Subject: 200 W servo motor, 60 mm flange

Hello,

We make servo drives and sell them, with motors, to builders of packaging and assembly machines. We need our own AC servo motor for the small axes: 200 W, 0.637 N m continuous and 2.23 N m peak, 3,000 rpm rated and 6,000 rpm at most. We expect 100,000 a year.

It must drop into existing machines. The face takes four M5 bolts on a 70 mm circle, with 5.5 mm holes, in a 60 mm square flange with a 50 h7 pilot 3 mm high. The shaft is 14 h6, 30 mm long, keyed for a 5 x 5 key and tapped M5. Behind the mounting face we have 85 mm. Connections may rise 16 mm above one side of the square and nowhere else. Keep it under 1 kg.

Belts pull 245 N sideways, 25 mm in front of the face, and couplings push or pull 74 N. The bearings should last 10,000 hours at rated speed with both.

Our drive has a 283 V bus, up to 400 V while braking, and gives 1.6 A continuous and 5.8 A peak. Power insulation follows IEC 60664-1, pollution degree 2, 4 kV surge. The winding stays within class B (80 K rise) in a 40 °C room. Position comes back as 24 bits a turn on a serial pair, from 5 V. Leads are about 300 mm, ending in our four-pole 4.2 mm latching plug and six-contact IEEE 1394 plug.

Machines are hosed down, so IP67, apart from the shaft opening and the plugs. Spares travel singly by parcel and get lifted by their leads: the power lead should stand an 80 N pull, and a damaged one should be replaceable.

We aim at 45 euros ex works. We assume the usual motor maker's shop, with turning, grinding, presses, winding and electronics assembly, and suppliers for forgings, castings, sintered parts, extrusions, gears, plastics and rubber.

Regards

The designer's answer:

**What the shaft asks for**

The face, the shaft and the plugs are fixed, so my freedom lies in the 85 mm behind the face. The belt load sets the bearings, and the drive's 1.6 A sets the winding.

I take the torque directly, without gears: 0.637 N m at 3,000 rpm is already the 200 W. The rotor carries permanent magnets. Ferrite would be cheap, but its remanence is about 0.4 T, and I count on 0.9 T in the gap. The iron would have to be more than twice as long, and 25 mm more takes the body past 85 mm. So it is neodymium: ten poles in two rows of loaf-shaped magnets, 9 x 12 x 2.9 mm, on a solid steel yoke. With twelve slots the cogging repeats every 6 degrees, so I turn one row by 3.

The stator is 55 mm across, with a 35.6 mm bore and a 20 mm stack. Four coils of 84 turns in series make 336 turns a phase. Torque per ampere is 3√2 x 336 x 0.933 (winding factor) x 0.9 T x 0.020 m x 0.0178 m = 0.43 N m. That gives 0.69 N m at 1.6 A. At 5.8 A it gives 2.49 N m before saturation, so the iron may take a tenth and still leave 2.23. At 6,000 rpm the back voltage between lines peaks at about 220 V (0.43 / 3 x 628 x √6), under the 283 V bus.

**Getting the copper in**

84 turns of 0.4 mm wire are 10.6 mm² of copper in a coil side of about 16 mm². That is 65%, which needs wire laid in layers. In a one-piece stator a needle would have to work through the 1.7 mm between the tooth shoes and leave its own path empty. I split the stator into twelve single teeth instead, wind each in the open, close the ring and weld the backs. The price is a joint in the back iron at every slot, so a tongue and groove line the teeth up.

Each tooth is 40 sheets of 0.5 mm electrical steel, which the progressive die clinches into a stack. Thinner 0.35 mm sheet would lose less at high speed, but needs 57 strokes a tooth. Moulded PBT caps and polyester film insulate the tooth. The rear cap holds two pins for the wire's ends, and a ring-shaped board joins all the coils. Resin then buries board and coil ends and carries heat to the frame.

Each phase is 4 x 0.76 = 3.04 ohms, so copper loses 3 x 1.6² x 3.04 = 23 W cold and about 31 W hot. I estimate a rise of 55 K on a normal test plate.

**One axis through four housings**

One deep die casting for front and middle would save a joint. But a 2.5 degree core draft costs 0.9 mm a side over the stack's length alone, to be turned away just where a shrink fit pulls on the metal and pores would open. I use an extruded 6063 frame between two die-cast A380 brackets, with a moulded cover behind. The frame's stator seat and both spigots are turned in one chucking, so both bearings centre on faces cut together. The cast brackets get their shape almost free, and their fits, faces and holes are machined. Four M3 x 40 screws pull the three metal parts together, and a dowel at each joint clocks them.

**Bearings**

The front bearing's middle is 31.5 mm behind the belt load and 42.1 mm in front of the rear one. The rear bearing therefore sees 245 x 31.5 / 42.1 = 183 N and the front one 428 N. In front I fit a 6202. With 80 N of preload and 74 N of pull, its equivalent load is 0.56 x 428 + 1.8 x 154 = 517 N. With a rating of 7.65 kN, that is about 18,000 hours at 3,000 rpm. A 6002 carries about 5.6 kN and would keep only some 40% of that life, short of the target. At the rear a 6001, rated about 5.1 kN, sees 0.56 x 183 + 1.9 x 80 = 254 N, which gives some 45,000 hours.

The front outer ring is clamped by a steel plate, so the shaft has one fixed point. Only 0.5 mm is left between the plate and the potted winding, too little for screw heads, so its three screws come through the pilot face. The rear outer ring slides, pushed forward by two nested wave washers of 40 N each. Their 80 N exceeds the 74 N thrust, so at their nominal force the shaft does not cross the bearings' play. One washer would not do.

The C45 shaft is lightly stressed. At the keyway's end, counted as a plain 11 mm round, bending is 245 x 15.5 / 131 = 29 MPa. Tripled for notch and torsion that is 87 MPa, under C45's fatigue limit of about 250 MPa. The rear bearing's 183 N tips the front joint with 5.6 N m; one screw alone over 50 mm would see 112 N, against a proof load of about 2.9 kN for a class 8.8 M3.

**Twenty-four bits**

An on-axis magnetic sensor is shorter and cheaper, but resolves far more coarsely. I use a glass disc of 2,048 lines, which is 11 bits, and interpolate 13 more from sine and cosine. At 6,000 rpm the lines pass at 205 kHz. The disc runs 0.25 mm from a fixed slit. Tolerances along the shaft would eat that gap, so a shim under the hub is picked on the closed motor. The disc is pushed true within 0.002 mm and bonded; at the 12 mm track radius that is 0.6 arc minutes. The slit's support is set to the track as well. These are three hand-set steps, and I accept them for the resolution.

**Leads that get pulled and hosed**

Leads leaving at the rear would add a 10.4 mm gland nut to a 74.5 mm body and use up the 85 mm before the lead has bent. Both leave from the top. The power lead runs through a gland into a moulded hood, and there it ends in a plug insert on a four-pin socket. Two screws free hood and lead together, so a torn lead is a spare part. The encoder lead passes under a small cap, in a rubber boot.

The power pins are 0.8 mm thick at 4.2 mm pitch, which leaves 3.4 mm of air against the 3.0 mm that a 4 kV surge needs. A 2 mm collar on each pin brings creepage to 3.4 + 2 x 2 = 7.4 mm, against at most 4.0 mm for 400 V. The earth pin is 1 mm longer and makes first, and a separate wire takes earth to a screw in the rear bracket.

O-ring, gasket, gland seal and boot close the plastic parts. The metal joints and the plate's screws get sealant.

Bearings, magnets, discs, washers, screws and lead plugs are bought. The socket and insert are bought too, but a connector maker must tool them for us.

**Closing it up**

Teeth are wound, closed into a ring and shrunk into the frame; board and socket are soldered on, and the whole is potted. The rotor gets the clamp plate and both bearings, then the front bracket. The rear bracket goes on the frame with its earth wire and washers, the rotor enters from the front, and the four long screws close the motor. Encoder, cover and leads follow. For service, four screws free the cover, a loop of slack wire lets it lift, and the encoder board comes off without unsoldering.

**Against the brief**

- Flange, pilot, shaft, key, thread and plugs: met as specified. Leads: met, about 300 mm.
- Length: met, 74.5 mm of 85. Height above the square: met, 14.3 mm of 16 at the hood; nothing passes the other sides.
- Mass: met, about 0.8 kg of 1 kg.
- Speed: 3,000 rpm met, at half of the 220 V; 6,000 rpm met without load, but the torque left there needs the winding's inductance worked out. Continuous torque: to be tested, 0.69 N m calculated before friction and iron loss. Peak torque: to be tested, as saturation decides it. If either falls short, four more sheets a tooth add a tenth.
- Radial load and thrust: met for strength. Freedom from play under thrust is to be tested: the preload exceeds the thrust by only 6 N, which the springs' tolerance and the O-ring's friction can eat. If they do, a third washer must go in, with the bearing's seat bored 0.3 mm deeper; the front bearing then keeps about 12,000 hours.
- Bearing life: met by calculation, 18,000 hours against 10,000.
- Winding rise: to be tested, 55 K estimated.
- Insulation: 3.4 mm of air at the power pins is enough; the connector pair's rating and the potted winding are to be tested.
- 24 bits on a serial pair, from 5 V: met as a count; accuracy is to be tested.
- IP67: to be tested. It leans on sealant at two joints, three screws and the power socket.
- 80 N on the power lead: to be tested, about 100 N estimated. Replaceable lead: met.
- Parcel travel, and lifting by the encoder lead: not shown; drops on the glass disc and the boot's grip are to be tested.
- 45 euros and 100,000 a year: not costed; parts and hand-set steps must be priced and timed before release. Castings, extrusion, 0.5 mm sheet, moulded covers and standard bearings serve it.

Two weak spots remain. Only about 1 mm of metal is left under the hood's blind screw holes (castings that leak there must be impregnated), and a potted stator cannot be repaired.

design.py (build123d, millimetres) builds the pieces and their assembly, and ends with product, the parts list, where each made piece names the folder of its shop programs. Its other words: bodies: what moves as one, the first standing still; joins: how the copies of a body hold; joints: a tree, each at 0 in the pose drawn; flexible: thin and springy; cables: drawn only; order: each copy with the way it comes from, and how far; show: about six seconds of the product at work; stands: false if it is held, hung or bolted down; mounted: what a wall, door or bench holds; set: formed after fitting; in_place: wound, tied or threaded where it sits; yearly: how many are made in a year; spec: the ratings, loads, sizes and flows of such a product; drives: what moves each axis; tools: tool points with their payload. Part 1 of 3:

FILE: design.py
"""200 W AC servo motor with a 60 mm flange: 12 slots, 10 poles, optical encoder, flying leads."""

import functools
import math

from build123d import *


# Pieces on the motor's axis are built along z, which runs back from the mounting face; their y is up.

# Flange: the standard 60 mm servo face, four M5 bolts on a 70 circle round a pilot of 50 h7
FLANGE, FLANGE_T, FLANGE_R = 60, 6, 4.5
BOLT_CIRCLE, BOLT_HOLE = 70, 5.5
PILOT_D, PILOT_H, PILOT_CHAMFER = 50, 3, 0.3
GROOVE_OD, GROOVE_ID, GROOVE_FLOOR, GROOVE_CHAMFER = 44.6, 35, -1, 0.5
NOSE_FACE, NOSE_STEP_D, NOSE_STEP, NOSE_BORE = -2.5, 19.5, 0.2, 15.4
SEAL_HOLE_AT = 14  # two M3 holes for an optional shaft seal
AXIS_HEIGHT = FLANGE / 2

# Body: the seams behind the mounting face, and the corners that are relieved for the bolts
FRAME_AT, REAR_AT, COVER_AT, BODY_LENGTH = 18, 38.5, 57, 74.5
FRAME_L, REAR_L, COVER_L = REAR_AT - FRAME_AT, COVER_AT - REAR_AT, BODY_LENGTH - COVER_AT
RELIEF, RELIEF_R, EDGE_CHAMFER, SEAM = 19.3, 5.5, 0.6, 0.3
FRAME_INSET = 0.25  # the frame is flush with the drafted ends of the brackets
SCREW_ALONG, SCREW_OUT = 16.2, 26.7  # body screws lie on one side of each corner, cover screws on the other
NOTCH_R, NOTCH_DEPTH, NOTCH_FLARE = 3.4, 4, 1.4
CAST_DRAFT, CORE_DRAFT, MOULD_DRAFT, STOCK = 1, 2.5, 0.7, 0.4
LEAD_IN = 0.3
EDGE_BREAK = 0.2  # on the brackets, where a turned face meets the cast sides

# Threads and holes: tap drill, pitch and clearance by diameter
TAP_DRILL = {2: 1.6, 3: 2.5, 5: 4.2}
PITCH = {2: 0.4, 3: 0.5, 5: 0.8}
CLEARANCE = {2: 2.4, 3: 3.4}
DRILL_POINT = 140
DOWEL_D, DOWEL_L, DOWEL_DRILL, DOWEL_SLIP = 2, 6, 1.8, 2.05  # clocks each bracket to the frame
DOWEL_DEPTH, DOWEL_DRILLED, DOWEL_SLIP_DEPTH, DOWEL_SLIP_DRILLED = 3, 3.7, 3.5, 4.2
WASHER_D, WASHER_T = 6, 0.5

# Stator: 12 segments of 40 laminations, which the die stacks and clinches by two dimples
SLOTS, SHEETS, SHEET_T = 12, 40, 0.5
STATOR_OD, STATOR_BORE, STACK_AT = 55, 35.6, 20
STACK = SHEETS * SHEET_T
TOOTH_W, SHOE_W, SHOE_AT, YOKE_AT = 4.6, 7.6, 18.7, 24.5
TONGUE_AT, TONGUE_R = 26.4, 0.45
DIMPLES, DIMPLE_D, DIMPLE_H, DIMPLE_PRESS = [(20.5, 0), (23.5, 0)], 1.2, 0.25, 0.02
WELD_GROOVE, WELD_GROOVE_ANGLE = 0.3, 1.2  # keeps the weld spots below the seat
BACK_NOTCH_AT, BACK_NOTCH_W = 26.5, 1  # takes a stud of each insulator
HALF_SLOT = 180 / SLOTS

# Frame: a spigot for each bracket, and a stop for the stack, whose grooves clock it by the insulators' lugs
SHRINK_FIT, SLIDING_FIT = 0.08, 0.02  # the frame's bore is so much under the stator; 0.03 is left at 100 C
SPIGOT_D, SPIGOT_L, SPIGOT_GROWTH = 56.8, 3.5, 0.05  # the shrink fit swells the spigots by so much
SPIGOT_SEAT_D, SPIGOT_SEAT_L = SPIGOT_D + SPIGOT_GROWTH + SLIDING_FIT, SPIGOT_L + 0.3
STOP_BORE, STOP_RELIEF, STOP_RELIEF_L = 53, 0.2, 1.2
LUG_AT, LUG_D, LUG_H, LUG_GROOVE_D = 26.2, 1.9, 3, 2
TONGUE_SLOT_W, TONGUE_PLAY = 11, 0.05  # in the rear spigot, for the power socket

# Insulators, slot liners, coils and connection board
CAP_T, CHEEK_T, CHEEK_H, INNER_CHEEK_W, OUTER_CHEEK_W, LEG_L = 1.5, 0.85, 5.3, 9.2, 12, 2
CAP_R = 0.5  # the wire is wound over these edges; the film's ends lie down on them, but are drawn straight
LINER_T, LINER_GAP, LINER_L = 0.2, 0.03, STACK + 2 * CAP_T  # the film runs on past both ends of the stack
TERMINAL_AT, TERMINAL_W, TERMINAL_L, TERMINAL_HOLE = (25.45, 2.6), 0.5, 6, 1
TERMINAL_D, TERMINAL_SEAT = 0.7, 0.62  # over the corners of the square pin, which cut their own way into the round seat
BLOCK_W, BLOCK_T, BLOCK_H, TERMINAL_DEPTH, WRAP_H = 7.2, 1.9, 4.4, 2.8, 0.8
PEG_AT, PEG_D, PEG_BOSS_D, PEG_BOSS_H, PEG_HOLE, PEG_HEAD_D, PEG_HEAD_H = 25.5, 1, 1.8, 5.8, 1.3, 1.8, 0.5
TURNS, WIRE_D, COIL_OHMS = 84, 0.4, 0.76  # 31 W of copper loss when hot, and a rise of about 55 K on the rating plate
RING_BOARD_OD, RING_BOARD_ID, RING_BOARD_T = 53.6, 36.2, 1.2
RING_BOARD_AT = STACK_AT + STACK + PEG_BOSS_H
RING_BOARD_END = RING_BOARD_AT + RING_BOARD_T
POTTING_END, POTTING_OD, POTTING_ID = RING_BOARD_END + 1.6, 54.6, STATOR_BORE + 0.2
POTTING_BEVEL = 0.9  # behind the board, where the rear bracket's wall steps in

# Bearings (bore, outside, width, inner ring's shoulder) and their seats
FRONT_BEARING, REAR_BEARING = (15, 35, 11, 21.4), (12, 28, 8, 17.1)
FRONT_BEARING_AT, REAR_BEARING_AT = 1, 44.6
TAKE_UP = 0.3  # both bearings' play and minus widths let the preload push the rear outer ring about so far forward
FRONT_RELIEF_D, FRONT_RELIEF = 31.6, 0.6
RETAINER_AT = FRONT_BEARING_AT + FRONT_BEARING[2]
RETAINER_OD, RETAINER_ID, RETAINER_T = 46, 29, 2
RETAINER_FLOAT, RETAINER_PLAY = 0.8, 0.35  # on the rotor's rim, where it waits within reach of its screws
RETAINER_PEG_AT, RETAINER_PEG_D, RETAINER_PEG_H, RETAINER_PEG_HOLE, RETAINER_PEG_DEPTH = 19.8, 3, 1, 3.1, 2
FRONT_HUB_END = RETAINER_AT - 0.2  # the narrowest outer ring stands proud of the hub, so the retainer clamps it
RETAINER_SCREW_AT, RETAINER_SCREW_ANGLES, RETAINER_SCREW_SINK = 20, (90, 210, 330), 4.4
WAVE_OD, WAVE_ID, WAVE_T, WAVE_HIGH, WAVE_BITE = 27.6, 23, 0.3, 1.4, 0.2  # 3.4 high when free, 40 N at this working height
WAVES = 2  # nested: 80 N, more than the rated thrust, so the shaft never crosses the bearings' play
REAR_SEAT_D = REAR_BEARING[1] + 0.01  # 28 H6
SEAT_RING_CORD, SEAT_GROOVE_D, SEAT_GROOVE_W = 1, 29.6, 1.4  # an O-ring keeps the sliding ring centred when warm

# Inside of the brackets
ROOM_D, REAR_ROOM_D = 53.6, 56
ROOM_STEP_AT, ROOM_STEP_L, ROOM_STEP = RING_BOARD_END - REAR_AT, 1.2, 0.6  # the rear bracket's wall is so much thicker under the hood's screws
FRONT_HUB_D, FRONT_WALL_AT = 45, 3
REAR_HUB_D, REAR_HOLE = 33, 12.4
REAR_HUB_AT = REAR_BEARING_AT - TAKE_UP - REAR_AT
REAR_WALL_AT = REAR_HUB_AT + REAR_BEARING[2] + WAVE_HIGH + (WAVES - 1) * WAVE_T
SEAT_RING_AT = REAR_HUB_AT + REAR_BEARING[2] / 2
BODY_THREAD_L, COVER_THREAD_L, HOOD_THREAD_L = 6, 6.5, 3.6
EARTH_AT, EARTH_ANGLE, EARTH_BOSS_D, EARTH_BOSS_AT = 21.5, 240, 6, 14
COVER_SPIGOT_D, COVER_SPIGOT_ID, COVER_SPIGOT_L = 55.4, 50.8, 3
O_RING_ID, O_RING_CORD, O_GROOVE_D, O_GROOVE_AT, O_GROOVE_W = 53, 1.5, 53.4, 0.2, 2  # squeezed by 0.4

# Shaft: 14 h6 with a DIN 6885 keyway for a 5 x 5 key, and an M5 end thread
SHAFT_D, SHAFT_OUT, SHAFT_CHAMFER = 14, 30, 0.5
KEYWAY_W, KEYWAY_DEPTH, KEYWAY_L, KEYWAY_ANGLE = 5, 3, 20.5, 187
TIP_THREAD_L, TIP_DRILL_L, TIP_SINK_D = 8, 12, 6.5
JOURNAL_AT, COLLAR_D, YOKE_SEAT_D, NECK_D, STUB_D = -1, 19, 16, 15, 8
STUB_AT, SHAFT_END, STUB_THREAD_L, STUB_DRILL_L, STUB_SINK_D = 53.2, 60.5, 5.5, 8, 4
BEARING_PRESS, YOKE_PRESS = 0.01, 0.025  # on ground faces

# Rotor: two rows of ten loaf magnets on flats, half a cogging period apart
POLES, ROW_SKEW, MAGNET_W, MAGNET_L, MAGNET_T, MAGNET_EDGE = 10, 3, 9, 12, 2.9, 1
YOKE_AF, YOKE_D, YOKE_REAR_L, MAGNET_PLAY, AIR_GAP = 28.4, 30.4, 1.5, 0.1, 0.5
PUTTY_D, PUTTY_FLOORS = 24.6, (-0.5, 22)  # a recess in each end takes the balancing putty
ROTOR_L = 2 * MAGNET_L
ROTOR_AT = STACK_AT + (STACK - ROTOR_L) / 2
ROTOR_D = STATOR_BORE - 2 * AIR_GAP

# Encoder
HUB_AT, HUB_NOSE_D, HUB_D, HUB_STEP_AT, HUB_WEB, HUB_SINK_D = 53.8, 11.6, 14, 58, 1.5, 6
SHIM_OD, SHIM_ID, SHIM_T = 7.9, 4, 0.3  # under the hub: picked from 0.1 to 0.5, in steps of 0.05, on the closed and preloaded motor
HUB_BORE_L = SHAFT_END + SHIM_T - HUB_AT
DISC_D, DISC_BORE, DISC_T, DISC_AT, DISC_GAP = 29, 9, 0.8, 64.1, 0.25  # heat closes the gap by 0.04 at most
DISC_LINES, DISC_PLAY = 2048, 0.15  # the disc is pushed true within 0.002 on the turning shaft, then bonded
HUB_L = DISC_AT + DISC_T - HUB_AT
TRACK_AT, SLIT_W, SLIT_T, SLIT_GLUE = 12, 4, 0.5, 0.1  # the slit is bonded to height in a jig
SLIT_AT = DISC_AT - DISC_GAP - SLIT_T
SUPPORT_D, SUPPORT_HOLE, SUPPORT_T, SUPPORT_H = 50.4, 16, 1.5, 9.8  # the play lets it be set to the track before its own screws are tightened
GATE_FLAT_AT = 24.2  # a flat on the support's rim keeps the gate's vestige clear of the bracket
SUPPORT_WALL_ID, POST_D, POST_AT, POST_ANGLES = 30.6, 5.4, 20, (30, 150, 270)
SUPPORT_SCREW_AT, SUPPORT_SCREW_ANGLES = 21.5, (90, 210, 330)
BOARD_PEG_AT, BOARD_PEG_ANGLES, BOARD_PEG_D, BOARD_PEG_HOLE = 16.1, (90, 250), 1.2, 1.3
TOWER_D, APERTURE = 7.4, 3
LED_D, LED_H, LED_FLANGE_D, LED_FLANGE_T, LED_AT = 4.7, 4.2, 5.4, 0.3, 1.2
LED_LEAD_D, LED_LEAD_PITCH, LED_LEAD_AT, LED_LEAD_HOLE = 0.45, 2.54, 19.5, 0.8
LEAD_GUIDE_SIZE, LEAD_SLOT, LED_SOCKET_SIZE, LED_SOCKET_GRIP = (3.2, 5.8, 5.4), (1, 3.2), (2.5, 5.1, 3.5), 2.6
DETECTOR_W, DETECTOR_T = 5, 0.9
ENCODER_BOARD_D, ENCODER_BOARD_T, ENCODER_BOARD_HOLE = 45, 1.2, 2.2
ENCODER_BOARD_AT = COVER_AT + SUPPORT_H
HEADER_AT, HEADER_SIZE, HEADER_PITCH = (-9, 9.5), (7, 5.5, 2.9), 1
SLACK_AT, SLACK_R = (-6, 10), 9  # a loop of the cores, so that the cover can be lifted to reach the header

# Encoder cover
COVER_WALL, COVER_BORE, COVER_SEAT_L, COVER_SCREW_AT = 2, 55.6, 3.1, 7.6
SCOOP_AT, SCOOP_R = (12.2, 23.2), 5
PRY_SLOT_L, PRY_SLOT_W, PRY_SLOT_DEPTH = 27, 1.8, 0.8
RIB_W, RIB_FOOT, CORED_D = 4.6, 23.6, 3.4

# Power hood: built upright on the top face, x to the right and y to the back
HOOD_AT, HOOD_W, HOOD_L, HOOD_H, HOOD_WALL, HOOD_CHAMFER = 46, 15.6, 12.4, 14.3, 1.7, 1.1
HOOD_FOOT_W, HOOD_FOOT_L, HOOD_FOOT_H = 18.6, 14, 2.3
HOOD_EAR_X, HOOD_EAR_Y, HOOD_EAR_D, HOOD_EAR_H = 11.9, 3, 6.2, 7
SHOULDER_X, SHOULDER_H, SHOULDER_FROM = 11.8, 11.2, 0.5
NECK_AT, NECK_ANGLE, NECK_W, NECK_L, NECK_R, NECK_HEIGHT = (9.1, -7.7), 35, 14.4, 10, 5, 7.3
GLAND_D, GLAND_PITCH, GLAND_NOSE_L, GLAND_ROOT_L, GLAND_RELIEF_D, GLAND_RELIEF_L = 11, 1, 4.4, 0.2, 9.7, 1  # thread M11 x 1
GLAND_BORE, GLAND_SEAL_D, GLAND_SEAL_BORE, GLAND_SEAL_L, GLAND_SQUEEZE = 7.4, 9.9, 6.6, 5, 0.7
JACKET_DEPTH = 2  # the lead's jacket runs on through the nose and so far into the neck
GLAND_COLLAR_D, GLAND_COLLAR_L, GLAND_RIBS, GLAND_AF, GLAND_HEX_D, GLAND_L = 13.6, 5.4, 30, 12.6, 13.7, 10.4
GASKET_W, GASKET_T, GASKET_SEAT, GASKET_GROOVE_W = 1.5, 1.5, 1.2, 2.3
PAD_W = 30  # machined seat of the hood
SOCKET_W, SOCKET_L, SOCKET_T, SOCKET_R, SOCKET_PLAY = 17.4, 14.6, 1.9, 2, 0.25
SOCKET_NOTCH_R = SOCKET_R + SOCKET_PLAY
SOCKET_NOTCHES = [(SOCKET_W + 2 * SOCKET_PLAY, SOCKET_L + SOCKET_PLAY, SOCKET_T), (13.2, 13.3, 5)]  # width, length, depth
PIN_PITCH, PIN_Y, FRONT_PIN_X = 4.2, 1.9, -3.1  # a 600 V pair: three pins stand in a row, and the fourth before it keys the plug
PINS = [(-PIN_PITCH, PIN_Y), (FRONT_PIN_X, PIN_Y - PIN_PITCH), (0, PIN_Y), (PIN_PITCH, PIN_Y)]  # earth, U, W, V
PIN_HEIGHTS = (7, 6, 6, 6)  # earth makes first
PIN_COLLAR_D, PIN_COLLAR_H = 1.8, 2  # an insulating collar on each pin enters the insert, and lengthens the creepage path
PIN_D, TAIL_PITCH, TAIL_AT, TAIL_HOLE = 0.8, 4.4, 19.4, 1.2
SHROUD_T, SHROUD_DEPTH, EARTH_LUG_DEPTH, EARTH_LUG_L = 2.4, 12, 7, 3
INSERT_Y, INSERT_W, INSERT_L, INSERT_H, INSERT_LEG_H, INSERT_PLAY = 2.3, 11.6, 4, 12.4, 8.8, 0.1
ENTRY_HEIGHTS, ENTRY_OFFSET, ENTRY_DEPTH = (10, 7.4), 0.4, 1.5  # the cores enter on two levels, and stay insulated so far in
LATCH_X, LATCH_W, LATCH_T, LATCH_ROOT, LATCH_CATCH, LATCH_POCKET = 0.4, 2, 0.55, 11.8, 0.6, (2.6, 2)

# Encoder outlet: built upright on the top face, its lead leaving toward -y
OUTLET_AT, OUTLET_ANGLE, OUTLET_R, OUTLET_HEIGHT, OUTLET_L, OUTLET_WALL = (10.1, 66.2), 53, 5.2, 3.4, 11, 1.4
OUTLET_EAR_AT, OUTLET_EAR_D, OUTLET_EAR_H, OUTLET_SCREW_AT = (6.8, -2), 6, 5.2, 3.4
BUSH_NOSE = 1.8
SHUT_OFF = 3  # the vault's inner sides lean so far, for the mould shuts along them at the mouth
BUSH_L, BUSH_GRIP, BUSH_SQUEEZE, BUSH_LUG, CHAMBER_W, CHAMBER_H = 9.8, 4.5, 0.3, (3, 1.8, 3), 3.2, 5
WIRE_SLOT_AT, WIRE_SLOT_W, WIRE_SLOT_L, WIRE_SLOT_DEPTH = -0.9, 3.4, 6.6, 7  # passes the lead's crimp housing
TAPPING_PILOT, TAPPING_DEPTH = 1.9, 5.3

# Leads and their plugs
POWER_LEAD_D, ENCODER_LEAD_D, POWER_CORE_D, ENCODER_CORE_D = 7, 5, 1.6, 0.7
ENCODER_PLUG_AT, ENCODER_PLUG_SIZE = (46.6, 21.5), (18.8, 30.5, 11)  # IEEE 1394, six contacts
POWER_PLUG_AT, POWER_PLUG_SIZE, POWER_PLUG_PITCH, POWER_PLUG_ANGLE = (63.9, 31), (9.8, 14.5, 9.8), 4.2, 4
SLEEVE_AT, SLEEVE_WAY, SLEEVE_D, SLEEVE_L, JACKET_END = (38, 75.3, 9.6), (14, -7.8, 0), 8.8, 17, 13
CORE_PLACES = [(-1, 1), (1, -1), (1, 1), (-1, -1)]  # across the power lead, and in its plug


def polar(radius, angle):
    return radius * math.cos(math.radians(angle)), radius * math.sin(math.radians(angle))


def turned(point, angle):
    """A point of the plane, turned about the origin."""
    c, s = polar(1, angle)
    return point[0] * c - point[1] * s, point[0] * s + point[1] * c


def slope(length, angle):
    return length * math.tan(math.radians(angle))


QUARTERS = (0, 90, 180, 270)
BODY_SCREWS = [turned((-SCREW_ALONG, SCREW_OUT), a) for a in QUARTERS]
COVER_SCREWS = [turned((SCREW_ALONG, SCREW_OUT), a) for a in QUARTERS]
DOWEL_AT = COVER_SCREWS[2]
BOLTS = [polar(BOLT_CIRCLE / 2, 45 + a) for a in QUARTERS]
RETAINER_SCREWS = [polar(RETAINER_SCREW_AT, a) for a in RETAINER_SCREW_ANGLES]
RETAINER_PEGS = [polar(RETAINER_PEG_AT, a + 60) for a in RETAINER_SCREW_ANGLES]
SEAL_HOLES = [(SEAL_HOLE_AT, 0), (-SEAL_HOLE_AT, 0)]
POSTS = [polar(POST_AT, a) for a in POST_ANGLES]
SUPPORT_SCREWS = [polar(SUPPORT_SCREW_AT, a) for a in SUPPORT_SCREW_ANGLES]
BOARD_PEGS = [polar(BOARD_PEG_AT, a) for a in BOARD_PEG_ANGLES]
EARTH = polar(EARTH_AT, EARTH_ANGLE)
TEETH = [k * 360 / SLOTS for k in range(SLOTS)]
TERMINALS = [turned((TERMINAL_AT[0], side * TERMINAL_AT[1]), a) for a in TEETH for side in (-1, 1)]
TAILS = [(x, math.sqrt(TAIL_AT**2 - x**2)) for x in (-TAIL_PITCH, 0, TAIL_PITCH)]
LED_LEADS = [(LED_LEAD_AT, side * LED_LEAD_PITCH / 2) for side in (-1, 1)]
HOOD_EARS = [(side * HOOD_EAR_X, HOOD_EAR_Y) for side in (-1, 1)]
OUTLET_EARS = [turned(OUTLET_EAR_AT, a) for a in (180, 0)]
NECK = Plane((*NECK_AT, NECK_HEIGHT), x_dir=(*polar(1, NECK_ANGLE), 0), z_dir=(*polar(1, NECK_ANGLE - 90), 0))
ON_BASE = (Align.CENTER, Align.CENTER, Align.MIN)


def on_cover(point):
    """The plane on the cover's top face, looking out, at a point of the outlet's base."""
    x, y = turned(point, OUTLET_ANGLE)
    return Plane((-OUTLET_AT[0] - x, FLANGE / 2, OUTLET_AT[1] + y - COVER_AT), x_dir=(-1, 0, 0), z_dir=(0, 1, 0))


def half_section(points):
    """The half section of a round feature through (radius, z) points."""
    with BuildSketch(Plane.XZ) as section:
        Polygon(*points, align=None)
    return section.sketch


def cone(d_low, d_high, low, high):
    return half_section([(0, low), (d_low / 2, low), (d_high / 2, high), (0, high)])


def drill_point(d):
    return slope(d / 2, 90 - DRILL_POINT / 2)


def blind_hole(d, depth, drill, drill_depth):
    """A tapped or reamed hole, down from z = 0, with the drilled hole under it."""
    with BuildPart() as hole:
        revolve(half_section([(0, 0), (d / 2, 0), (d / 2, -depth), (drill / 2, -depth), (drill / 2, -drill_depth), (0, -drill_depth - drill_point(drill))]))
    return hole.part


def drilled_for(d, depth):
    """How deep a tapped hole is drilled."""
    return depth + 2 * PITCH[d]


def tapped_hole(d, depth):
    return blind_hole(d, depth, TAP_DRILL[d], drilled_for(d, depth))


def mouths(points, z, toward):
    """Places for holes in a face at z that looks toward +z or -z."""
    return [Location((x, y, z), (0 if toward > 0 else 180, 0, 0)) for x, y in points]


def rings_at(part, z):
    """The full circles among a part's edges at a height, from the smallest up."""
    return sorted((e for e in part.edges().filter_by(GeomType.CIRCLE) if e.is_closed and abs(e.center().Z - z) < 0.01), key=lambda e: e.radius)


def body_outline(z, inset=0):
    """The square with relieved corners that brackets, frame and cover share."""
    half = FLANGE / 2 - inset
    with BuildSketch(Plane.XY.offset(z)) as outline:
        Rectangle(2 * half, 2 * half)
        with GridLocations(2 * RELIEF + FLANGE, 2 * RELIEF + FLANGE, 2, 2):
            RectangleRounded(FLANGE + 2 * inset, FLANGE + 2 * inset, RELIEF_R + inset, mode=Mode.SUBTRACT)
        chamfer([v for v in outline.vertices() if max(abs(v.X), abs(v.Y)) > half - 0.1], EDGE_CHAMFER)
    return outline.sketch


def screw_notch():
    """A pocket round the origin that is open toward +y, where its corners are rounded."""
    edge = FLANGE / 2 - SCREW_OUT
    with BuildSketch() as notch:
        with Locations((0, edge)):
            SlotCenterToCenter(2 * edge, 2 * NOTCH_R, rotation=90)
            Rectangle(4 * NOTCH_R, 2 * NOTCH_R, align=(Align.CENTER, Align.MIN))
        fillet([v for v in notch.vertices() if abs(v.Y - edge) < 0.01 and abs(v.X) < NOTCH_R + 0.01], NOTCH_FLARE)
    return notch.sketch


def screw_notches(z):
    """Four pockets for the heads of the body screws, open to the flange's edges."""
    with BuildSketch(Plane.XY.offset(z)) as notches:
        with Locations(*(Location((x, y, 0), a) for (x, y), a in zip(BODY_SCREWS, QUARTERS))):
            add(screw_notch())
    return notches.sketch


def flange_outline():
    with BuildSketch() as outline:
        RectangleRounded(FLANGE, FLANGE, FLANGE_R)
        add(screw_notches(0), mode=Mode.SUBTRACT)
    return outline.sketch


def drawn_in(outline, inset):
    return outline.face().outer_wire().offset_2d(-inset, Kind.INTERSECTION)


# The outer rim of each turned face, where the draft has drawn the casting's outline in
FLANGE_RIM = drawn_in(flange_outline(), slope(NOTCH_DEPTH, CORE_DRAFT))
FRONT_RIM = drawn_in(body_outline(FRAME_AT), slope(FRAME_AT - FLANGE_T, CAST_DRAFT))
REAR_RIMS = [drawn_in(body_outline(z), slope(REAR_L + STOCK - z, CAST_DRAFT)) for z in (0, REAR_L)]


def edge_break(rim, toward):
    """What a chamfer takes off all round the rim of a face that looks toward +z or -z."""
    reach = 3 * EDGE_BREAK
    with BuildPart() as cut:
        with BuildSketch(Plane.XY.offset(rim.center().Z)):
            Rectangle(2 * FLANGE, 2 * FLANGE)
        extrude(amount=reach, dir=(0, 0, -toward))
        loft([Face(rim.offset_2d(depth - EDGE_BREAK, Kind.INTERSECTION)).moved(Pos(0, 0, -toward * depth)) for depth in (0, reach)], ruled=True, mode=Mode.SUBTRACT)
    return cut.part


@functools.cache
def front_casting():
    """The front bracket as die-cast: it parts behind the flange."""
    back, nose, bore = FRAME_AT + STOCK, -PILOT_H - STOCK, FRONT_BEARING[1] / 2 - STOCK
    hub_top, floor = FRONT_HUB_END + STOCK, FRONT_BEARING_AT + STOCK
    with BuildPart() as casting:
        with BuildSketch(Plane.XY.offset(FLANGE_T)):
            RectangleRounded(FLANGE, FLANGE, FLANGE_R)
        extrude(amount=-FLANGE_T - STOCK, taper=CAST_DRAFT)
        extrude(body_outline(FLANGE_T), amount=back - FLANGE_T, taper=CAST_DRAFT)
        revolve(cone(PILOT_D + 2 * STOCK, PILOT_D + 3 * STOCK, nose, -STOCK))
        extrude(screw_notches(NOTCH_DEPTH), amount=-NOTCH_DEPTH - 2 * STOCK, taper=-CORE_DRAFT, mode=Mode.SUBTRACT)
        # Groove in the pilot face
        revolve(half_section([
            (0, nose), (GROOVE_OD / 2 - STOCK, nose), (GROOVE_OD / 2 - 2 * STOCK, GROOVE_FLOOR - STOCK), (GROOVE_ID / 2 + 2 * STOCK, GROOVE_FLOOR - STOCK),
            (GROOVE_ID / 2 + STOCK, NOSE_FACE - STOCK), (0, NOSE_FACE - STOCK)]), mode=Mode.SUBTRACT)
        # Room for the coil ends, and the hub of the bearing
        mouth = ROOM_D / 2 + slope(SPIGOT_SEAT_L + STOCK, CORE_DRAFT)
        room = half_section([
            (0, nose), (NOSE_BORE / 2 - 2 * STOCK, nose), (NOSE_BORE / 2 - STOCK, floor),
            (bore - slope(hub_top - floor, CORE_DRAFT), floor), (bore, hub_top), (FRONT_HUB_D / 2, hub_top),
            (FRONT_HUB_D / 2 + slope(hub_top - FRONT_WALL_AT, CORE_DRAFT), FRONT_WALL_AT),
            (mouth - slope(back - FRONT_WALL_AT, CORE_DRAFT), FRONT_WALL_AT), (mouth, back), (0, back)])
        revolve(room, mode=Mode.SUBTRACT)
        fillet(rings_at(casting, FRONT_WALL_AT), 1)
        fillet(rings_at(casting, floor)[-1], 0.6)
        revolve(cone(SPIGOT_SEAT_D - 4 * STOCK, SPIGOT_SEAT_D - 3 * STOCK, back - SPIGOT_SEAT_L, back), mode=Mode.SUBTRACT)
    return casting.part


def make_front_bracket():
    seat, far, rim = FRONT_BEARING[1] / 2, FLANGE, -PILOT_H
    with BuildPart() as bracket:
        add(front_casting())
        # Mounting face, pilot, groove and nose
        revolve(half_section([
            (0, -far), (far, -far), (far, 0), (PILOT_D / 2, 0), (PILOT_D / 2, rim + PILOT_CHAMFER), (PILOT_D / 2 - PILOT_CHAMFER, rim),
            (GROOVE_OD / 2 + GROOVE_CHAMFER, rim), (GROOVE_OD / 2, rim + GROOVE_CHAMFER), (GROOVE_OD / 2, GROOVE_FLOOR),
            (GROOVE_ID / 2, GROOVE_FLOOR), (GROOVE_ID / 2, NOSE_FACE + LEAD_IN), (GROOVE_ID / 2 - LEAD_IN, NOSE_FACE),
            (NOSE_STEP_D / 2, NOSE_FACE), (NOSE_STEP_D / 2 - NOSE_STEP, NOSE_FACE + NOSE_STEP), (0, NOSE_FACE + NOSE_STEP)]), mode=Mode.SUBTRACT)
        # Joint face, and the seat for the frame's spigot
        revolve(half_section([
            (0, far), (0, FRAME_AT - SPIGOT_SEAT_L), (SPIGOT_SEAT_D / 2, FRAME_AT - SPIGOT_SEAT_L), (SPIGOT_SEAT_D / 2, FRAME_AT - LEAD_IN),
            (SPIGOT_SEAT_D / 2 + LEAD_IN, FRAME_AT), (far, FRAME_AT), (far, far)]), mode=Mode.SUBTRACT)
        # Bearing seat, 35 H7
        revolve(half_section([
            (0, rim), (NOSE_BORE / 2, rim), (NOSE_BORE / 2, FRONT_BEARING_AT - FRONT_RELIEF), (FRONT_RELIEF_D / 2, FRONT_BEARING_AT - FRONT_RELIEF),
            (FRONT_RELIEF_D / 2, FRONT_BEARING_AT), (seat, FRONT_BEARING_AT), (seat, FRONT_HUB_END - LEAD_IN), (seat + LEAD_IN, FRONT_HUB_END),
            (FRONT_HUB_D / 2 + 1, FRONT_HUB_END), (FRONT_HUB_D / 2 + 1, FRAME_AT), (0, FRAME_AT)]), mode=Mode.SUBTRACT)
        add(edge_break(FLANGE_RIM, -1), mode=Mode.SUBTRACT)
        add(edge_break(FRONT_RIM, 1), mode=Mode.SUBTRACT)
        with Locations(*mouths(BOLTS, 0, -1), *mouths(BOLTS, FLANGE_T, 1)):
            CounterSinkHole(BOLT_HOLE / 2, BOLT_HOLE / 2 + EDGE_BREAK, FLANGE_T, counter_sink_angle=90)
        with Locations(*BODY_SCREWS):
            Hole(CLEARANCE[3] / 2)
        with Locations(*SEAL_HOLES):
            Hole(3 / 2)
        with Locations(*mouths(RETAINER_SCREWS, GROOVE_FLOOR, -1)):
            CounterBoreHole(CLEARANCE[2] / 2, RETAINER_SCREW_SINK / 2, -GROOVE_FLOOR)
        with Locations(*mouths(RETAINER_PEGS, FRONT_HUB_END, 1)):  # centre and clock the retainer
            CounterSinkHole(RETAINER_PEG_HOLE / 2, RETAINER_PEG_HOLE / 2 + LEAD_IN, RETAINER_PEG_DEPTH, counter_sink_angle=90)
        with Locations(*mouths([DOWEL_AT], FRAME_AT, 1)):
            add(blind_hole(DOWEL_SLIP, DOWEL_SLIP_DEPTH, DOWEL_DRILL, DOWEL_SLIP_DRILLED), mode=Mode.SUBTRACT)
    return bracket.part


def frame_bore():
    """(radius, z) from the rear end to the stack's stop, with a relief in the corner."""
    bore, stop, end = (STATOR_OD - SHRINK_FIT) / 2, STACK_AT - FRAME_AT, FRAME_L + SPIGOT_L
    return [(bore + LEAD_IN, end), (bore, end - LEAD_IN), (bore, stop + STOP_RELIEF_L), (bore + STOP_RELIEF, stop + STOP_RELIEF_L / 3), (bore + STOP_RELIEF, stop), (STOP_BORE / 2, stop)]


def make_frame():
    """The extruded middle of the body, shrunk onto the stator."""
    spigot, end = SPIGOT_D / 2, FRAME_L + SPIGOT_L
    with BuildPart() as frame:
        extrude(body_outline(0, FRAME_INSET), amount=FRAME_L)
        chamfer(frame.edges().filter_by(Plane.XY), SEAM)
        # Spigots, seat of the stack, grooves for the lugs and slot for the socket
        revolve(half_section([(0, -SPIGOT_L), (spigot - LEAD_IN, -SPIGOT_L), (spigot, LEAD_IN - SPIGOT_L), (spigot, end - LEAD_IN), (spigot - LEAD_IN, end), (0, end)]))
        revolve(half_section([(0, end), *frame_bore(), (STOP_BORE / 2, -SPIGOT_L), (0, -SPIGOT_L)]), mode=Mode.SUBTRACT)
        with PolarLocations(LUG_AT, SLOTS):
            Hole(LUG_GROOVE_D / 2)
        with Locations((0, spigot, FRAME_L)):
            Box(TONGUE_SLOT_W, FLANGE / 4, SPIGOT_L, align=ON_BASE, mode=Mode.SUBTRACT)
        with Locations(*BODY_SCREWS):
            Hole(CLEARANCE[3] / 2)
        with Locations(*mouths([DOWEL_AT], 0, -1), *mouths([DOWEL_AT], FRAME_L, 1)):
            add(blind_hole(DOWEL_D, DOWEL_DEPTH, DOWEL_DRILL, DOWEL_DRILLED), mode=Mode.SUBTRACT)
    return frame.part


@functools.cache
def rear_casting():
    """The rear bracket as die-cast: it parts at the face toward the cover."""
    front, back, hub_top = -STOCK, REAR_L + STOCK, REAR_HUB_AT - STOCK
    bore, floor, end = REAR_BEARING[1] / 2 - STOCK, REAR_WALL_AT - STOCK, REAR_L + COVER_SPIGOT_L + STOCK
    with BuildPart() as casting:
        extrude(body_outline(back), amount=-REAR_L - 2 * STOCK, taper=CAST_DRAFT)
        with BuildSketch(Plane.XY.offset(back)):  # seat of the hood
            with Locations((0, FLANGE / 2 - 1)):
                Rectangle(PAD_W, 2 + 3 * STOCK)
        extrude(amount=-REAR_L - 2 * STOCK, taper=CAST_DRAFT)
        revolve(half_section([(COVER_SPIGOT_ID / 2 - 2 * STOCK, back), (COVER_SPIGOT_D / 2 + 2 * STOCK, back), (COVER_SPIGOT_D / 2 + STOCK, end), (COVER_SPIGOT_ID / 2 - STOCK, end)]))
        # Room for the connection board, and the hub of the bearing
        steps = [(front, 0), (ROOM_STEP_AT, 0), (ROOM_STEP_AT + ROOM_STEP_L, ROOM_STEP), (REAR_WALL_AT, ROOM_STEP)]
        room = half_section([
            (0, front), *((REAR_ROOM_D / 2 - step - slope(z - front, CORE_DRAFT), z) for z, step in steps),
            (REAR_HUB_D / 2 + slope(REAR_WALL_AT - hub_top, CORE_DRAFT), REAR_WALL_AT), (REAR_HUB_D / 2, hub_top), (bore, hub_top),
            (bore - slope(floor - hub_top, CORE_DRAFT), floor), (REAR_HOLE / 2 - STOCK, floor), (REAR_HOLE / 2 - 2 * STOCK, back), (0, back)])
        revolve(room, mode=Mode.SUBTRACT)
        fillet(rings_at(casting, REAR_WALL_AT), 1)
        fillet(rings_at(casting, floor)[-1], 0.6)
        with Locations((*EARTH, EARTH_BOSS_AT - STOCK)):  # boss of the earth screw
            Cone(EARTH_BOSS_D / 2, EARTH_BOSS_D / 2 + 0.3, REAR_WALL_AT - EARTH_BOSS_AT + 2 * STOCK, align=ON_BASE)
    return casting.part


def make_rear_bracket():
    seat, far = REAR_SEAT_D / 2, FLANGE
    spigot, end, groove = COVER_SPIGOT_D / 2, REAR_L + COVER_SPIGOT_L, REAR_L + O_GROOVE_AT
    top = Plane((0, FLANGE / 2, HOOD_AT - REAR_AT), x_dir=(-1, 0, 0), z_dir=(0, 1, 0))
    with BuildPart() as bracket:
        add(rear_casting())
        # Seat for the frame's spigot, and the bearing's sliding seat
        revolve(half_section([
            (0, -far), (far, -far), (far, 0), (SPIGOT_SEAT_D / 2 + LEAD_IN, 0), (SPIGOT_SEAT_D / 2, LEAD_IN), (SPIGOT_SEAT_D / 2, SPIGOT_SEAT_L),
            (REAR_HUB_D / 2 + 1, SPIGOT_SEAT_L), (REAR_HUB_D / 2 + 1, REAR_HUB_AT), (seat + LEAD_IN, REAR_HUB_AT), (seat, REAR_HUB_AT + LEAD_IN),
            (seat, REAR_WALL_AT), (REAR_HOLE / 2, REAR_WALL_AT), (REAR_HOLE / 2, far), (0, far)]), mode=Mode.SUBTRACT)
        with Locations((0, 0, SEAT_RING_AT)):
            Cylinder(SEAT_GROOVE_D / 2, SEAT_GROOVE_W, mode=Mode.SUBTRACT)
        # Spigot for the cover with its O-ring groove, and the seat of the encoder support
        revolve(half_section([
            (0, far), (0, REAR_L), (COVER_SPIGOT_ID / 2, REAR_L), (COVER_SPIGOT_ID / 2, end - LEAD_IN), (COVER_SPIGOT_ID / 2 + LEAD_IN, end),
            (spigot - LEAD_IN, end), (spigot, end - LEAD_IN), (spigot, groove + O_GROOVE_W), (O_GROOVE_D / 2, groove + O_GROOVE_W),
            (O_GROOVE_D / 2, groove), (spigot, groove), (spigot, REAR_L), (far, REAR_L), (far, far)]), mode=Mode.SUBTRACT)
        for rim, toward in zip(REAR_RIMS, (-1, 1)):
            add(edge_break(rim, toward), mode=Mode.SUBTRACT)
        # Seat of the hood, with a stepped notch whose ledges carry the socket
        with Locations(top):
            Box(far, far, 2, align=ON_BASE, mode=Mode.SUBTRACT)
            with Locations(*HOOD_EARS):
                add(tapped_hole(2, HOOD_THREAD_L), mode=Mode.SUBTRACT)
        for width, length, depth in SOCKET_NOTCHES:
            with BuildSketch(top):
                with Locations((0, REAR_AT - HOOD_AT)):
                    RectangleRounded(width, 2 * length, SOCKET_NOTCH_R)
            extrude(amount=-depth, mode=Mode.SUBTRACT)
        with Locations(*mouths(BODY_SCREWS, 0, -1)):
            add(tapped_hole(3, BODY_THREAD_L), mode=Mode.SUBTRACT)
        with Locations(*mouths(COVER_SCREWS, REAR_L, 1)):
            add(tapped_hole(3, COVER_THREAD_L), mode=Mode.SUBTRACT)
        with Locations(*POSTS, *SUPPORT_SCREWS):
            Hole(2 / 2)
        with Locations(*mouths([EARTH], EARTH_BOSS_AT, -1)):
            Cylinder(EARTH_BOSS_D / 2 + 0.5, 1, align=ON_BASE, mode=Mode.SUBTRACT)
            Hole(3 / 2)
        with Locations(*mouths([DOWEL_AT], 0, -1)):
            add(blind_hole(DOWEL_SLIP, DOWEL_SLIP_DEPTH, DOWEL_DRILL, DOWEL_SLIP_DRILLED), mode=Mode.SUBTRACT)
    return bracket.part


def cover_notches(z, grown=0):
    """The four scoops behind the cover screws, open to both outer faces."""
    with BuildSketch(Plane.XY.offset(z)) as notches:
        with PolarLocations(0, 4):
            with Locations((SCOOP_AT[0] + FLANGE / 8, SCOOP_AT[1] + FLANGE / 8)):
                RectangleRounded(FLANGE / 4 + 2 * grown, FLANGE / 4 + 2 * grown, SCOOP_R + grown)
    return notches.sketch


def cover_room():
    """The inside of the cover: a round seat, then a drafted room that steps round the screws"""
    roof, left_ear = COVER_L - COVER_WALL, on_cover(OUTLET_EARS[0]).origin
    with BuildPart() as room:
        revolve(half_section([
            (0, 0), (COVER_BORE / 2 + LEAD_IN, 0), (COVER_BORE / 2, LEAD_IN), (COVER_BORE / 2, COVER_SEAT_L),
            (COVER_BORE / 2 - slope(roof - COVER_SEAT_L, 1), roof), (0, roof)]))
        fillet(rings_at(room, roof), 0.8)
        extrude(cover_notches(COVER_SCREW_AT - COVER_WALL, COVER_WALL - 0.3), amount=COVER_L, taper=-1, mode=Mode.SUBTRACT)
        with BuildSketch(Plane.XY.offset(COVER_SEAT_L)):  # rib for the outlet's inner screw
            with Locations((left_ear.X, RIB_FOOT + 4)):
                RectangleRounded(RIB_W, 8, 1)
        extrude(amount=COVER_L, taper=-MOULD_DRAFT, mode=Mode.SUBTRACT)
    return room.part


def wire_slot(grown=0):
    with BuildSketch(on_cover((0, WIRE_SLOT_AT))) as slot:
        RectangleRounded(WIRE_SLOT_W + 2 * grown, WIRE_SLOT_L + 2 * grown, 0.5 + grown, rotation=OUTLET_ANGLE)
    return slot.sketch


def make_encoder_cover():
    """Closes the rear end; it centres on the bracket's spigot and O-ring."""
    with BuildPart() as cover:
        extrude(body_outline(SEAM), amount=COVER_L - SEAM, taper=MOULD_DRAFT)
        extrude(body_outline(0, SEAM), amount=SEAM)
        chamfer(cover.edges().group_by(Axis.Z)[-1], SEAM)
        extrude(cover_notches(COVER_SCREW_AT), amount=COVER_L, taper=-MOULD_DRAFT, mode=Mode.SUBTRACT)
        with BuildSketch(on_cover((0, 0))):  # level seat of the outlet
            Rectangle(2 * OUTLET_R, OUTLET_L, rotation=OUTLET_ANGLE)
            with Locations(*(turned(ear, OUTLET_ANGLE) for ear in OUTLET_EARS)):
                Circle(OUTLET_EAR_D / 2 - 0.5)
        extrude(amount=-1)
        with Locations((FLANGE / 2, 0, 0), (-FLANGE / 2, 0, 0)):
            Box(2 * PRY_SLOT_DEPTH, PRY_SLOT_L, PRY_SLOT_W, align=ON_BASE, mode=Mode.SUBTRACT)
        add(cover_room(), mode=Mode.SUBTRACT)
        with Locations(*COVER_SCREWS):
            Cone(CLEARANCE[3] / 2 + 0.12, CLEARANCE[3] / 2, COVER_SCREW_AT, align=ON_BASE, mode=Mode.SUBTRACT)
        for k, corner in enumerate(BODY_SCREWS):  # the other corners are cored out, the first only up to the wire slot
            with Locations(corner):
                Cone(CORED_D / 2, CORED_D / 2 - 0.2, COVER_L - COVER_WALL if k else 5, align=ON_BASE, mode=Mode.SUBTRACT)
        with Locations(*(on_cover(ear) for ear in OUTLET_EARS)):
            Hole(TAPPING_PILOT / 2, TAPPING_DEPTH)
        extrude(wire_slot(), amount=-WIRE_SLOT_DEPTH, taper=MOULD_DRAFT, mode=Mode.SUBTRACT)
    return cover.part


# The shaft's steps from the tip back: diameter, and where each ends
SHAFT_STEPS = [
    (SHAFT_D, JOURNAL_AT), (FRONT_BEARING[0] + BEARING_PRESS, RETAINER_AT), (COLLAR_D, ROTOR_AT + PUTTY_FLOORS[0]),
    (YOKE_SEAT_D + YOKE_PRESS, ROTOR_AT + PUTTY_FLOORS[1] + 0.5), (NECK_D, REAR_BEARING_AT),
    (REAR_BEARING[0] + BEARING_PRESS, STUB_AT), (STUB_D - SLIDING_FIT, SHAFT_END)]


def shaft_lead_in(d, other):
    """A low step is all lead-in."""
    step = abs(d - other) / 2
    return step if step < 2 * LEAD_IN else LEAD_IN


def shaft_profile():
    """(radius, z) from tip to rear end, with a lead-in at each step."""
    points = [(SHAFT_D / 2 - SHAFT_CHAMFER, -SHAFT_OUT), (SHAFT_D / 2, SHAFT_CHAMFER - SHAFT_OUT)]
    for (d, z), (after, _) in zip(SHAFT_STEPS, SHAFT_STEPS[1:] + [(0, 0)]):
        lead = shaft_lead_in(d, after)
        if after > d:
            step = [(d / 2, z), (after / 2 - lead, z), (after / 2, z + lead)]
        else:
            step = [(d / 2, z - lead), (d / 2 - lead, z), (after / 2, z)]
        points += step if lead == LEAD_IN else step[::2]
    return points


def make_shaft():
    """The keyway is open toward the tip and round at its end."""
    with BuildPart() as shaft:
        revolve(half_section([(0, -SHAFT_OUT), *shaft_profile()]))
        with BuildSketch(Plane.YZ.offset(SHAFT_D / 2 - KEYWAY_DEPTH)):
            with Locations((0, -SHAFT_OUT)):
                SlotOverall(2 * KEYWAY_L, KEYWAY_W, rotation=90)
        extrude(amount=KEYWAY_DEPTH, mode=Mode.SUBTRACT)
        for mouth, d, depth, drilled, sink in ((mouths([(0, 0)], -SHAFT_OUT, -1), 5, TIP_THREAD_L, TIP_DRILL_L, TIP_SINK_D), (mouths([(0, 0)], SHAFT_END, 1), 3, STUB_THREAD_L, STUB_DRILL_L, STUB_SINK_D)):
            with Locations(*mouth):
                add(blind_hole(d, depth, TAP_DRILL[d], drilled), mode=Mode.SUBTRACT)
                CounterSinkHole(d / 2, sink / 2, depth, counter_sink_angle=60)  # also the centre that it is ground on
    return shaft.part


YOKE_RIM_D, YOKE_FRONT, YOKE_END = RETAINER_ID - 2 * RETAINER_PLAY, RETAINER_AT + RETAINER_FLOAT - ROTOR_AT, ROTOR_L + YOKE_REAR_L
YOKE_SHOULDER_AT = YOKE_FRONT + RETAINER_T


def make_rotor_yoke():
    """The magnets' iron back, pressed on against the shaft's collar: two rows of flats between shoulders, and a rim for the retainer"""
    rim, outside, recess, bore = YOKE_RIM_D / 2, YOKE_D / 2, PUTTY_D / 2, YOKE_SEAT_D / 2
    front, rear = PUTTY_FLOORS
    with BuildPart() as yoke:
        revolve(half_section([
            (recess, YOKE_FRONT), (rim - LEAD_IN, YOKE_FRONT), (rim, YOKE_FRONT + LEAD_IN), (rim, YOKE_SHOULDER_AT), (outside, YOKE_SHOULDER_AT),
            (outside, YOKE_END - LEAD_IN), (outside - LEAD_IN, YOKE_END), (recess, YOKE_END), (recess, rear), (bore, rear),
            (bore, front + LEAD_IN), (bore + LEAD_IN, front), (recess, front)]))
        for row, way in enumerate((-1, 1)):
            with BuildSketch(Plane.XY.offset(MAGNET_L - way * MAGNET_PLAY)):
                Circle(YOKE_D)
                RegularPolygon(YOKE_AF / 2, POLES, major_radius=False, rotation=180 / POLES + row * ROW_SKEW, mode=Mode.SUBTRACT)
            extrude(amount=way * (MAGNET_L + 2 * MAGNET_PLAY), mode=Mode.SUBTRACT)
    return yoke.part


def make_magnet():
    """A loaf that thins toward its edges for a sinusoidal field; it is magnetised after bonding"""
    sole, edge, half = YOKE_AF / 2, YOKE_AF / 2 + MAGNET_EDGE, MAGNET_W / 2
    with BuildPart() as magnet:
        with BuildSketch():
            with BuildLine():
                Polyline((edge, half), (sole, half), (sole, -half), (edge, -half))
                ThreePointArc((edge, -half), (sole + MAGNET_T, 0), (edge, half))
            make_face()
        extrude(amount=MAGNET_L, dir=(0, 0, 1))
    return magnet.part


MAGNETS = [Location((0, 0, row * MAGNET_L), k * 360 / POLES + row * ROW_SKEW) for row in range(2) for k in range(POLES)]

def make_magnet_wrap():
    """Glass tape in epoxy, which also fills the hollows between the magnets."""
    with BuildPart() as wrap:
        Cylinder(ROTOR_D / 2, ROTOR_L, align=ON_BASE)
        Hole(YOKE_D / 2)
        with Locations(*MAGNETS):
            add(make_magnet(), mode=Mode.SUBTRACT)
    return wrap.part


def segment_section():
    """One tooth along x with its share of the back: a tongue on one edge, a groove in the other, and a notch behind."""
    back, bore = STATOR_OD / 2, STATOR_BORE / 2
    tip = (math.sqrt(bore**2 - (SHOE_W / 2) ** 2), SHOE_W / 2)
    side = [tip, (SHOE_AT, SHOE_W / 2), (SHOE_AT, TOOTH_W / 2), (YOKE_AT, TOOTH_W / 2), (YOKE_AT, slope(YOKE_AT, HALF_SLOT)),
            polar(back - WELD_GROOVE, HALF_SLOT), polar(back, HALF_SLOT - WELD_GROOVE_ANGLE)]
    other = [(x, -y) for x, y in side]
    with BuildSketch() as segment:
        with BuildLine():
            Polyline(*other)
            ThreePointArc(other[-1], (back, 0), side[-1])
            Polyline(*reversed(side))
            ThreePointArc(tip, (bore, 0), other[0])
        make_face()
        with Locations(polar(TONGUE_AT, HALF_SLOT)):
            Circle(TONGUE_R - SLIDING_FIT)
        with Locations(polar(TONGUE_AT, -HALF_SLOT)):
            Circle(TONGUE_R, mode=Mode.SUBTRACT)
        with Locations((back, 0)):
            SlotCenterToCenter(2 * (back - BACK_NOTCH_AT), BACK_NOTCH_W, mode=Mode.SUBTRACT)
    return segment.sketch


def make_lamination():
    """One sheet of a stator segment; its half-sheared dimples grip in the pits of the next"""
    with BuildPart() as lamination:
        extrude(segment_section(), amount=SHEET_T, dir=(0, 0, 1))
        with Locations(*DIMPLES):
            Cylinder((DIMPLE_D + DIMPLE_PRESS) / 2, SHEET_T + DIMPLE_H, align=ON_BASE)
            Cylinder(DIMPLE_D / 2, DIMPLE_H, align=ON_BASE, mode=Mode.SUBTRACT)
    return lamination.part


def cap_plan(part):
    """Plan of an insulator: its two "cheeks", the whole "cap", its "lug", or the "legs" beside the shoe."""
    with BuildSketch() as plan:
        if part == "lug":
            with Locations(((YOKE_AT + LUG_AT) / 2 + CHEEK_T / 4, 0)):
                Rectangle(LUG_AT - YOKE_AT - CHEEK_T / 2, LUG_D)
            with Locations((LUG_AT, 0)):
                Circle(LUG_D / 2)
        else:
            with Locations((SHOE_AT - CHEEK_T / 2, 0)):
                Rectangle(CHEEK_T, INNER_CHEEK_W)
        if part == "legs":
            Rectangle(STATOR_OD, SHOE_W, mode=Mode.SUBTRACT)
        if part in ("cheeks", "cap"):
            with Locations((YOKE_AT + CHEEK_T / 2, 0)):
                Rectangle(CHEEK_T, OUTER_CHEEK_W)
        if part == "cap":
            with Locations(((SHOE_AT + YOKE_AT) / 2, 0)):
                Rectangle(YOKE_AT - SHOE_AT, TOOTH_W)
    return plan.sketch


def make_front_insulator():
    """An end cap of the tooth: z = 0 lies on the stack, two legs straddle the shoe, and a stud enters the notch in its back."""
    with BuildPart() as insulator:
        extrude(cap_plan("lug"), amount=LUG_H, taper=0.5)
        chamfer(insulator.edges().group_by(Axis.Z)[-1], LEAD_IN)
        extrude(cap_plan("cap"), amount=CAP_T)
        fillet([e for e in insulator.edges().filter_by(Axis.X) if abs(e.center().Z - CAP_T) < 0.01 and SHOE_AT < e.center().X < YOKE_AT], CAP_R)
        extrude(cap_plan("cheeks").moved(Pos(0, 0, CAP_T)), amount=CHEEK_H - CAP_T, taper=0.5)
        extrude(cap_plan("legs"), amount=-LEG_L, taper=0.5)
        with Locations((BACK_NOTCH_AT, 0, -LEG_L)):
            Cone(BACK_NOTCH_W / 2 - 0.08, BACK_NOTCH_W / 2 - 0.02, LEG_L, align=ON_BASE)
    return insulator.part


def block_plan():
    with BuildSketch() as plan:
        with Locations((YOKE_AT + BLOCK_T / 2 + 0.1, 0)):
            Rectangle(BLOCK_T - 0.2, BLOCK_W)
    return plan.sketch


def insulator_with_peg(length, point=0):
    """The end cap with a block for two terminal pins, a notch in the cheek for each end of the wire, and a boss for the board."""
    with BuildPart() as insulator:
        add(make_front_insulator())
        extrude(block_plan(), amount=BLOCK_H, taper=0.5)
        with BuildSketch(Plane.XY.offset(BLOCK_H)):
            with Locations(*TERMINALS[:2]):
                Rectangle(2 * BLOCK_T, TERMINAL_D + 2 * WIRE_D + 0.2)
        extrude(amount=CHEEK_H - BLOCK_H, mode=Mode.SUBTRACT)
        with Locations((PEG_AT, 0, LUG_H)):
            Cone(PEG_BOSS_D / 2 - 0.05, PEG_BOSS_D / 2 - 0.1, PEG_BOSS_H - LUG_H, align=ON_BASE)
            Cylinder(PEG_D / 2, PEG_BOSS_H - LUG_H + length, align=ON_BASE)
        if point:
            chamfer(insulator.edges().group_by(Axis.Z)[-1], point)
        with Locations(*mouths(TERMINALS[:2], BLOCK_H, 1)):
            Hole(TERMINAL_SEAT / 2, TERMINAL_DEPTH)
        with Locations(*DIMPLES):  # clear of the last sheet's dimples
            Cylinder(DIMPLE_D / 2 + 0.2, DIMPLE_H + 0.15, align=ON_BASE, mode=Mode.SUBTRACT)
    return insulator.part


def make_rear_insulator():
    """Its peg is heat-staked over the connection board."""
    with BuildPart() as insulator:
        add(insulator_with_peg(RING_BOARD_T))
        with Locations((PEG_AT, 0, PEG_BOSS_H + RING_BOARD_T)):
            Cylinder(PEG_HEAD_D / 2, PEG_HEAD_H, align=ON_BASE)
    return insulator.part


def make_terminal_pin():
    with BuildPart() as pin:
        Box(TERMINAL_W, TERMINAL_W, TERMINAL_L, align=ON_BASE)
        chamfer(pin.edges().filter_by(Plane.XY), TERMINAL_W / 3)
    return pin.part


def slot_edge(x, inset):
    """How far from the tooth's middle a line lies at x, which runs inset from the middle of the slot."""
    return slope(x, HALF_SLOT) - inset / math.cos(math.radians(HALF_SLOT))


def liner_line(inset):
    """Round one side of the coil, inset from the iron: along shoe, tooth and back, then inward as a flap between the phases."""
    near, far, flap_end = SHOE_AT + inset, YOKE_AT - inset, SHOE_AT + 2 * LINER_T
    return [(near, slot_edge(SHOE_AT, LINER_GAP)), (near, TOOTH_W / 2 + inset), (far, TOOTH_W / 2 + inset),
            (far, slot_edge(far, LINER_GAP + inset)), (flap_end, slot_edge(flap_end, LINER_GAP + inset))]


def make_slot_liner():
    """Polyester film, creased three times; z = 0 is the middle of the stack"""
    outside, inside = liner_line(0), liner_line(LINER_T)
    with BuildPart() as liner:
        with BuildSketch():
            with BuildLine():
                FilletPolyline(*outside, radius=2 * LINER_T)
                FilletPolyline(*inside, radius=LINER_T)
                Line(outside[0], inside[0])
                Line(outside[-1], inside[-1])
            make_face()
        extrude(amount=LINER_L / 2, both=True)
    return liner.part


COIL_IN, COIL_OUT, COIL_CORE_W = SHOE_AT + LINER_T, YOKE_AT - LINER_T, TOOTH_W + 2 * LINER_T


@functools.cache
def coil_body():
    """The winding as one solid that builds up toward the back of the slot, with z = 0 in the middle of the stack"""
    with BuildPart() as coil:
        for x, eased in ((COIL_IN, 0), (COIL_OUT - WIRE_D / 2, 0), (COIL_OUT, WIRE_D / 2)):
            half = slot_edge(x, LINER_GAP + LINER_T) - eased - 0.02
            build = half - COIL_CORE_W / 2
            with BuildSketch(Plane.YZ.offset(x)):
                RectangleRounded(2 * half, STACK + 2 * (CAP_T + build), build - 0.1)
        loft(ruled=True)
    return coil.part


def coil_ends():
    """Each end of the wire leaves through a notch of the cheek, and makes two turns round its pin."""
    with BuildPart() as ends:
        with Locations(*((x, y, STACK / 2 + BLOCK_H) for x, y in TERMINALS[:2])):
            Cylinder(TERMINAL_D / 2 + WIRE_D, WRAP_H, align=ON_BASE)
            with Locations(Location((0, 0, WIRE_D / 2 + 0.05), (0, -90, 0))):
                Cylinder(WIRE_D / 2, TERMINAL_AT[0] - COIL_OUT + 1, align=ON_BASE)
    return ends.part


def make_coil():
    with BuildPart() as coil:
        add(coil_body())
        add(coil_ends())
        with Locations(*TERMINALS[:2]):
            Box(TERMINAL_W, TERMINAL_W, 2 * STACK, mode=Mode.SUBTRACT)
        with BuildSketch():  # the tooth with its caps and liners
            core, eased = COIL_CORE_W / 2, WIRE_D / 2
            side = [(SHOE_AT, core + 2 * eased), (COIL_IN + eased, core), (COIL_OUT - eased, core), (YOKE_AT, core + 2 * eased)]
            Polygon(*((x, -y) for x, y in side), *reversed(side), align=None)
        extrude(amount=STACK / 2 + CAP_T, both=True, mode=Mode.SUBTRACT)
    return coil.part


def make_potting():
    """Resin, cast in a mould under vacuum: it joins the coil ends to the frame, and buries board and terminals. z = 0 is the middle of the stack."""
    half, middle, inner = STACK / 2, STACK_AT + STACK / 2, POTTING_ID / 2
    front, frame_end, board, back = (z - middle for z in (FRAME_AT - SPIGOT_L, REAR_AT + SPIGOT_L, RING_BOARD_AT, POTTING_END))
    with BuildPart() as wound_tooth:
        extrude(segment_section(), amount=half, both=True)
        with BuildSketch():  # the slot's two sides in their liners
            Polygon(*((x, side * slope(x, HALF_SLOT + 0.5)) for x, side in ((SHOE_AT, -1), (YOKE_AT, -1), (YOKE_AT, 1), (SHOE_AT, 1))), align=None)
        extrude(amount=LINER_L / 2, both=True)
        for part, height in (("cheeks", CHEEK_H), ("lug", LUG_H), ("legs", 0)):
            extrude(cap_plan(part), amount=half + height, both=True)
        extrude(block_plan(), amount=half + BLOCK_H)
        add(coil_body())
        add(coil_ends())
        with Locations((PEG_AT, 0, half)):
            Cylinder(PEG_HEAD_D / 2, PEG_BOSS_H + RING_BOARD_T + PEG_HEAD_H, align=ON_BASE)
        with Locations(*((x, y, half + BLOCK_H - TERMINAL_DEPTH) for x, y in TERMINALS[:2])):
            Box(TERMINAL_W, TERMINAL_W, TERMINAL_L, align=ON_BASE)
    with BuildPart() as potting:
        seat, slots = (STATOR_OD - SHRINK_FIT) / 2, YOKE_AT - 1
        revolve(half_section([
            (inner, front), (STOP_BORE / 2, front), (STOP_BORE / 2, -half), (slots, -half), (slots, half), (seat, half),
            (seat, frame_end), (POTTING_OD / 2, board + RING_BOARD_T), (POTTING_OD / 2 - POTTING_BEVEL, back), (inner, back)]))
        with PolarLocations(0, SLOTS):
            add(wound_tooth.part, mode=Mode.SUBTRACT)
        with Locations((0, 0, board)):
            add(ring(RING_BOARD_OD, RING_BOARD_ID, RING_BOARD_T), mode=Mode.SUBTRACT)
            with Locations(*TAILS):
                Cylinder(PIN_D / 2, back - board, align=ON_BASE, mode=Mode.SUBTRACT)
    return potting.part


def make_connection_board():
    """A ring on the insulators' pegs that joins the coils' pins to the socket"""
    with BuildPart() as board:
        Cylinder(RING_BOARD_OD / 2, RING_BOARD_T, align=ON_BASE)
        Hole(RING_BOARD_ID / 2)
        with PolarLocations(PEG_AT, SLOTS):
            Hole(PEG_HOLE / 2)
        with Locations(*TERMINALS):
            Hole(TERMINAL_HOLE / 2)
        with Locations(*TAILS):
            Hole(TAIL_HOLE / 2)
    return board.part
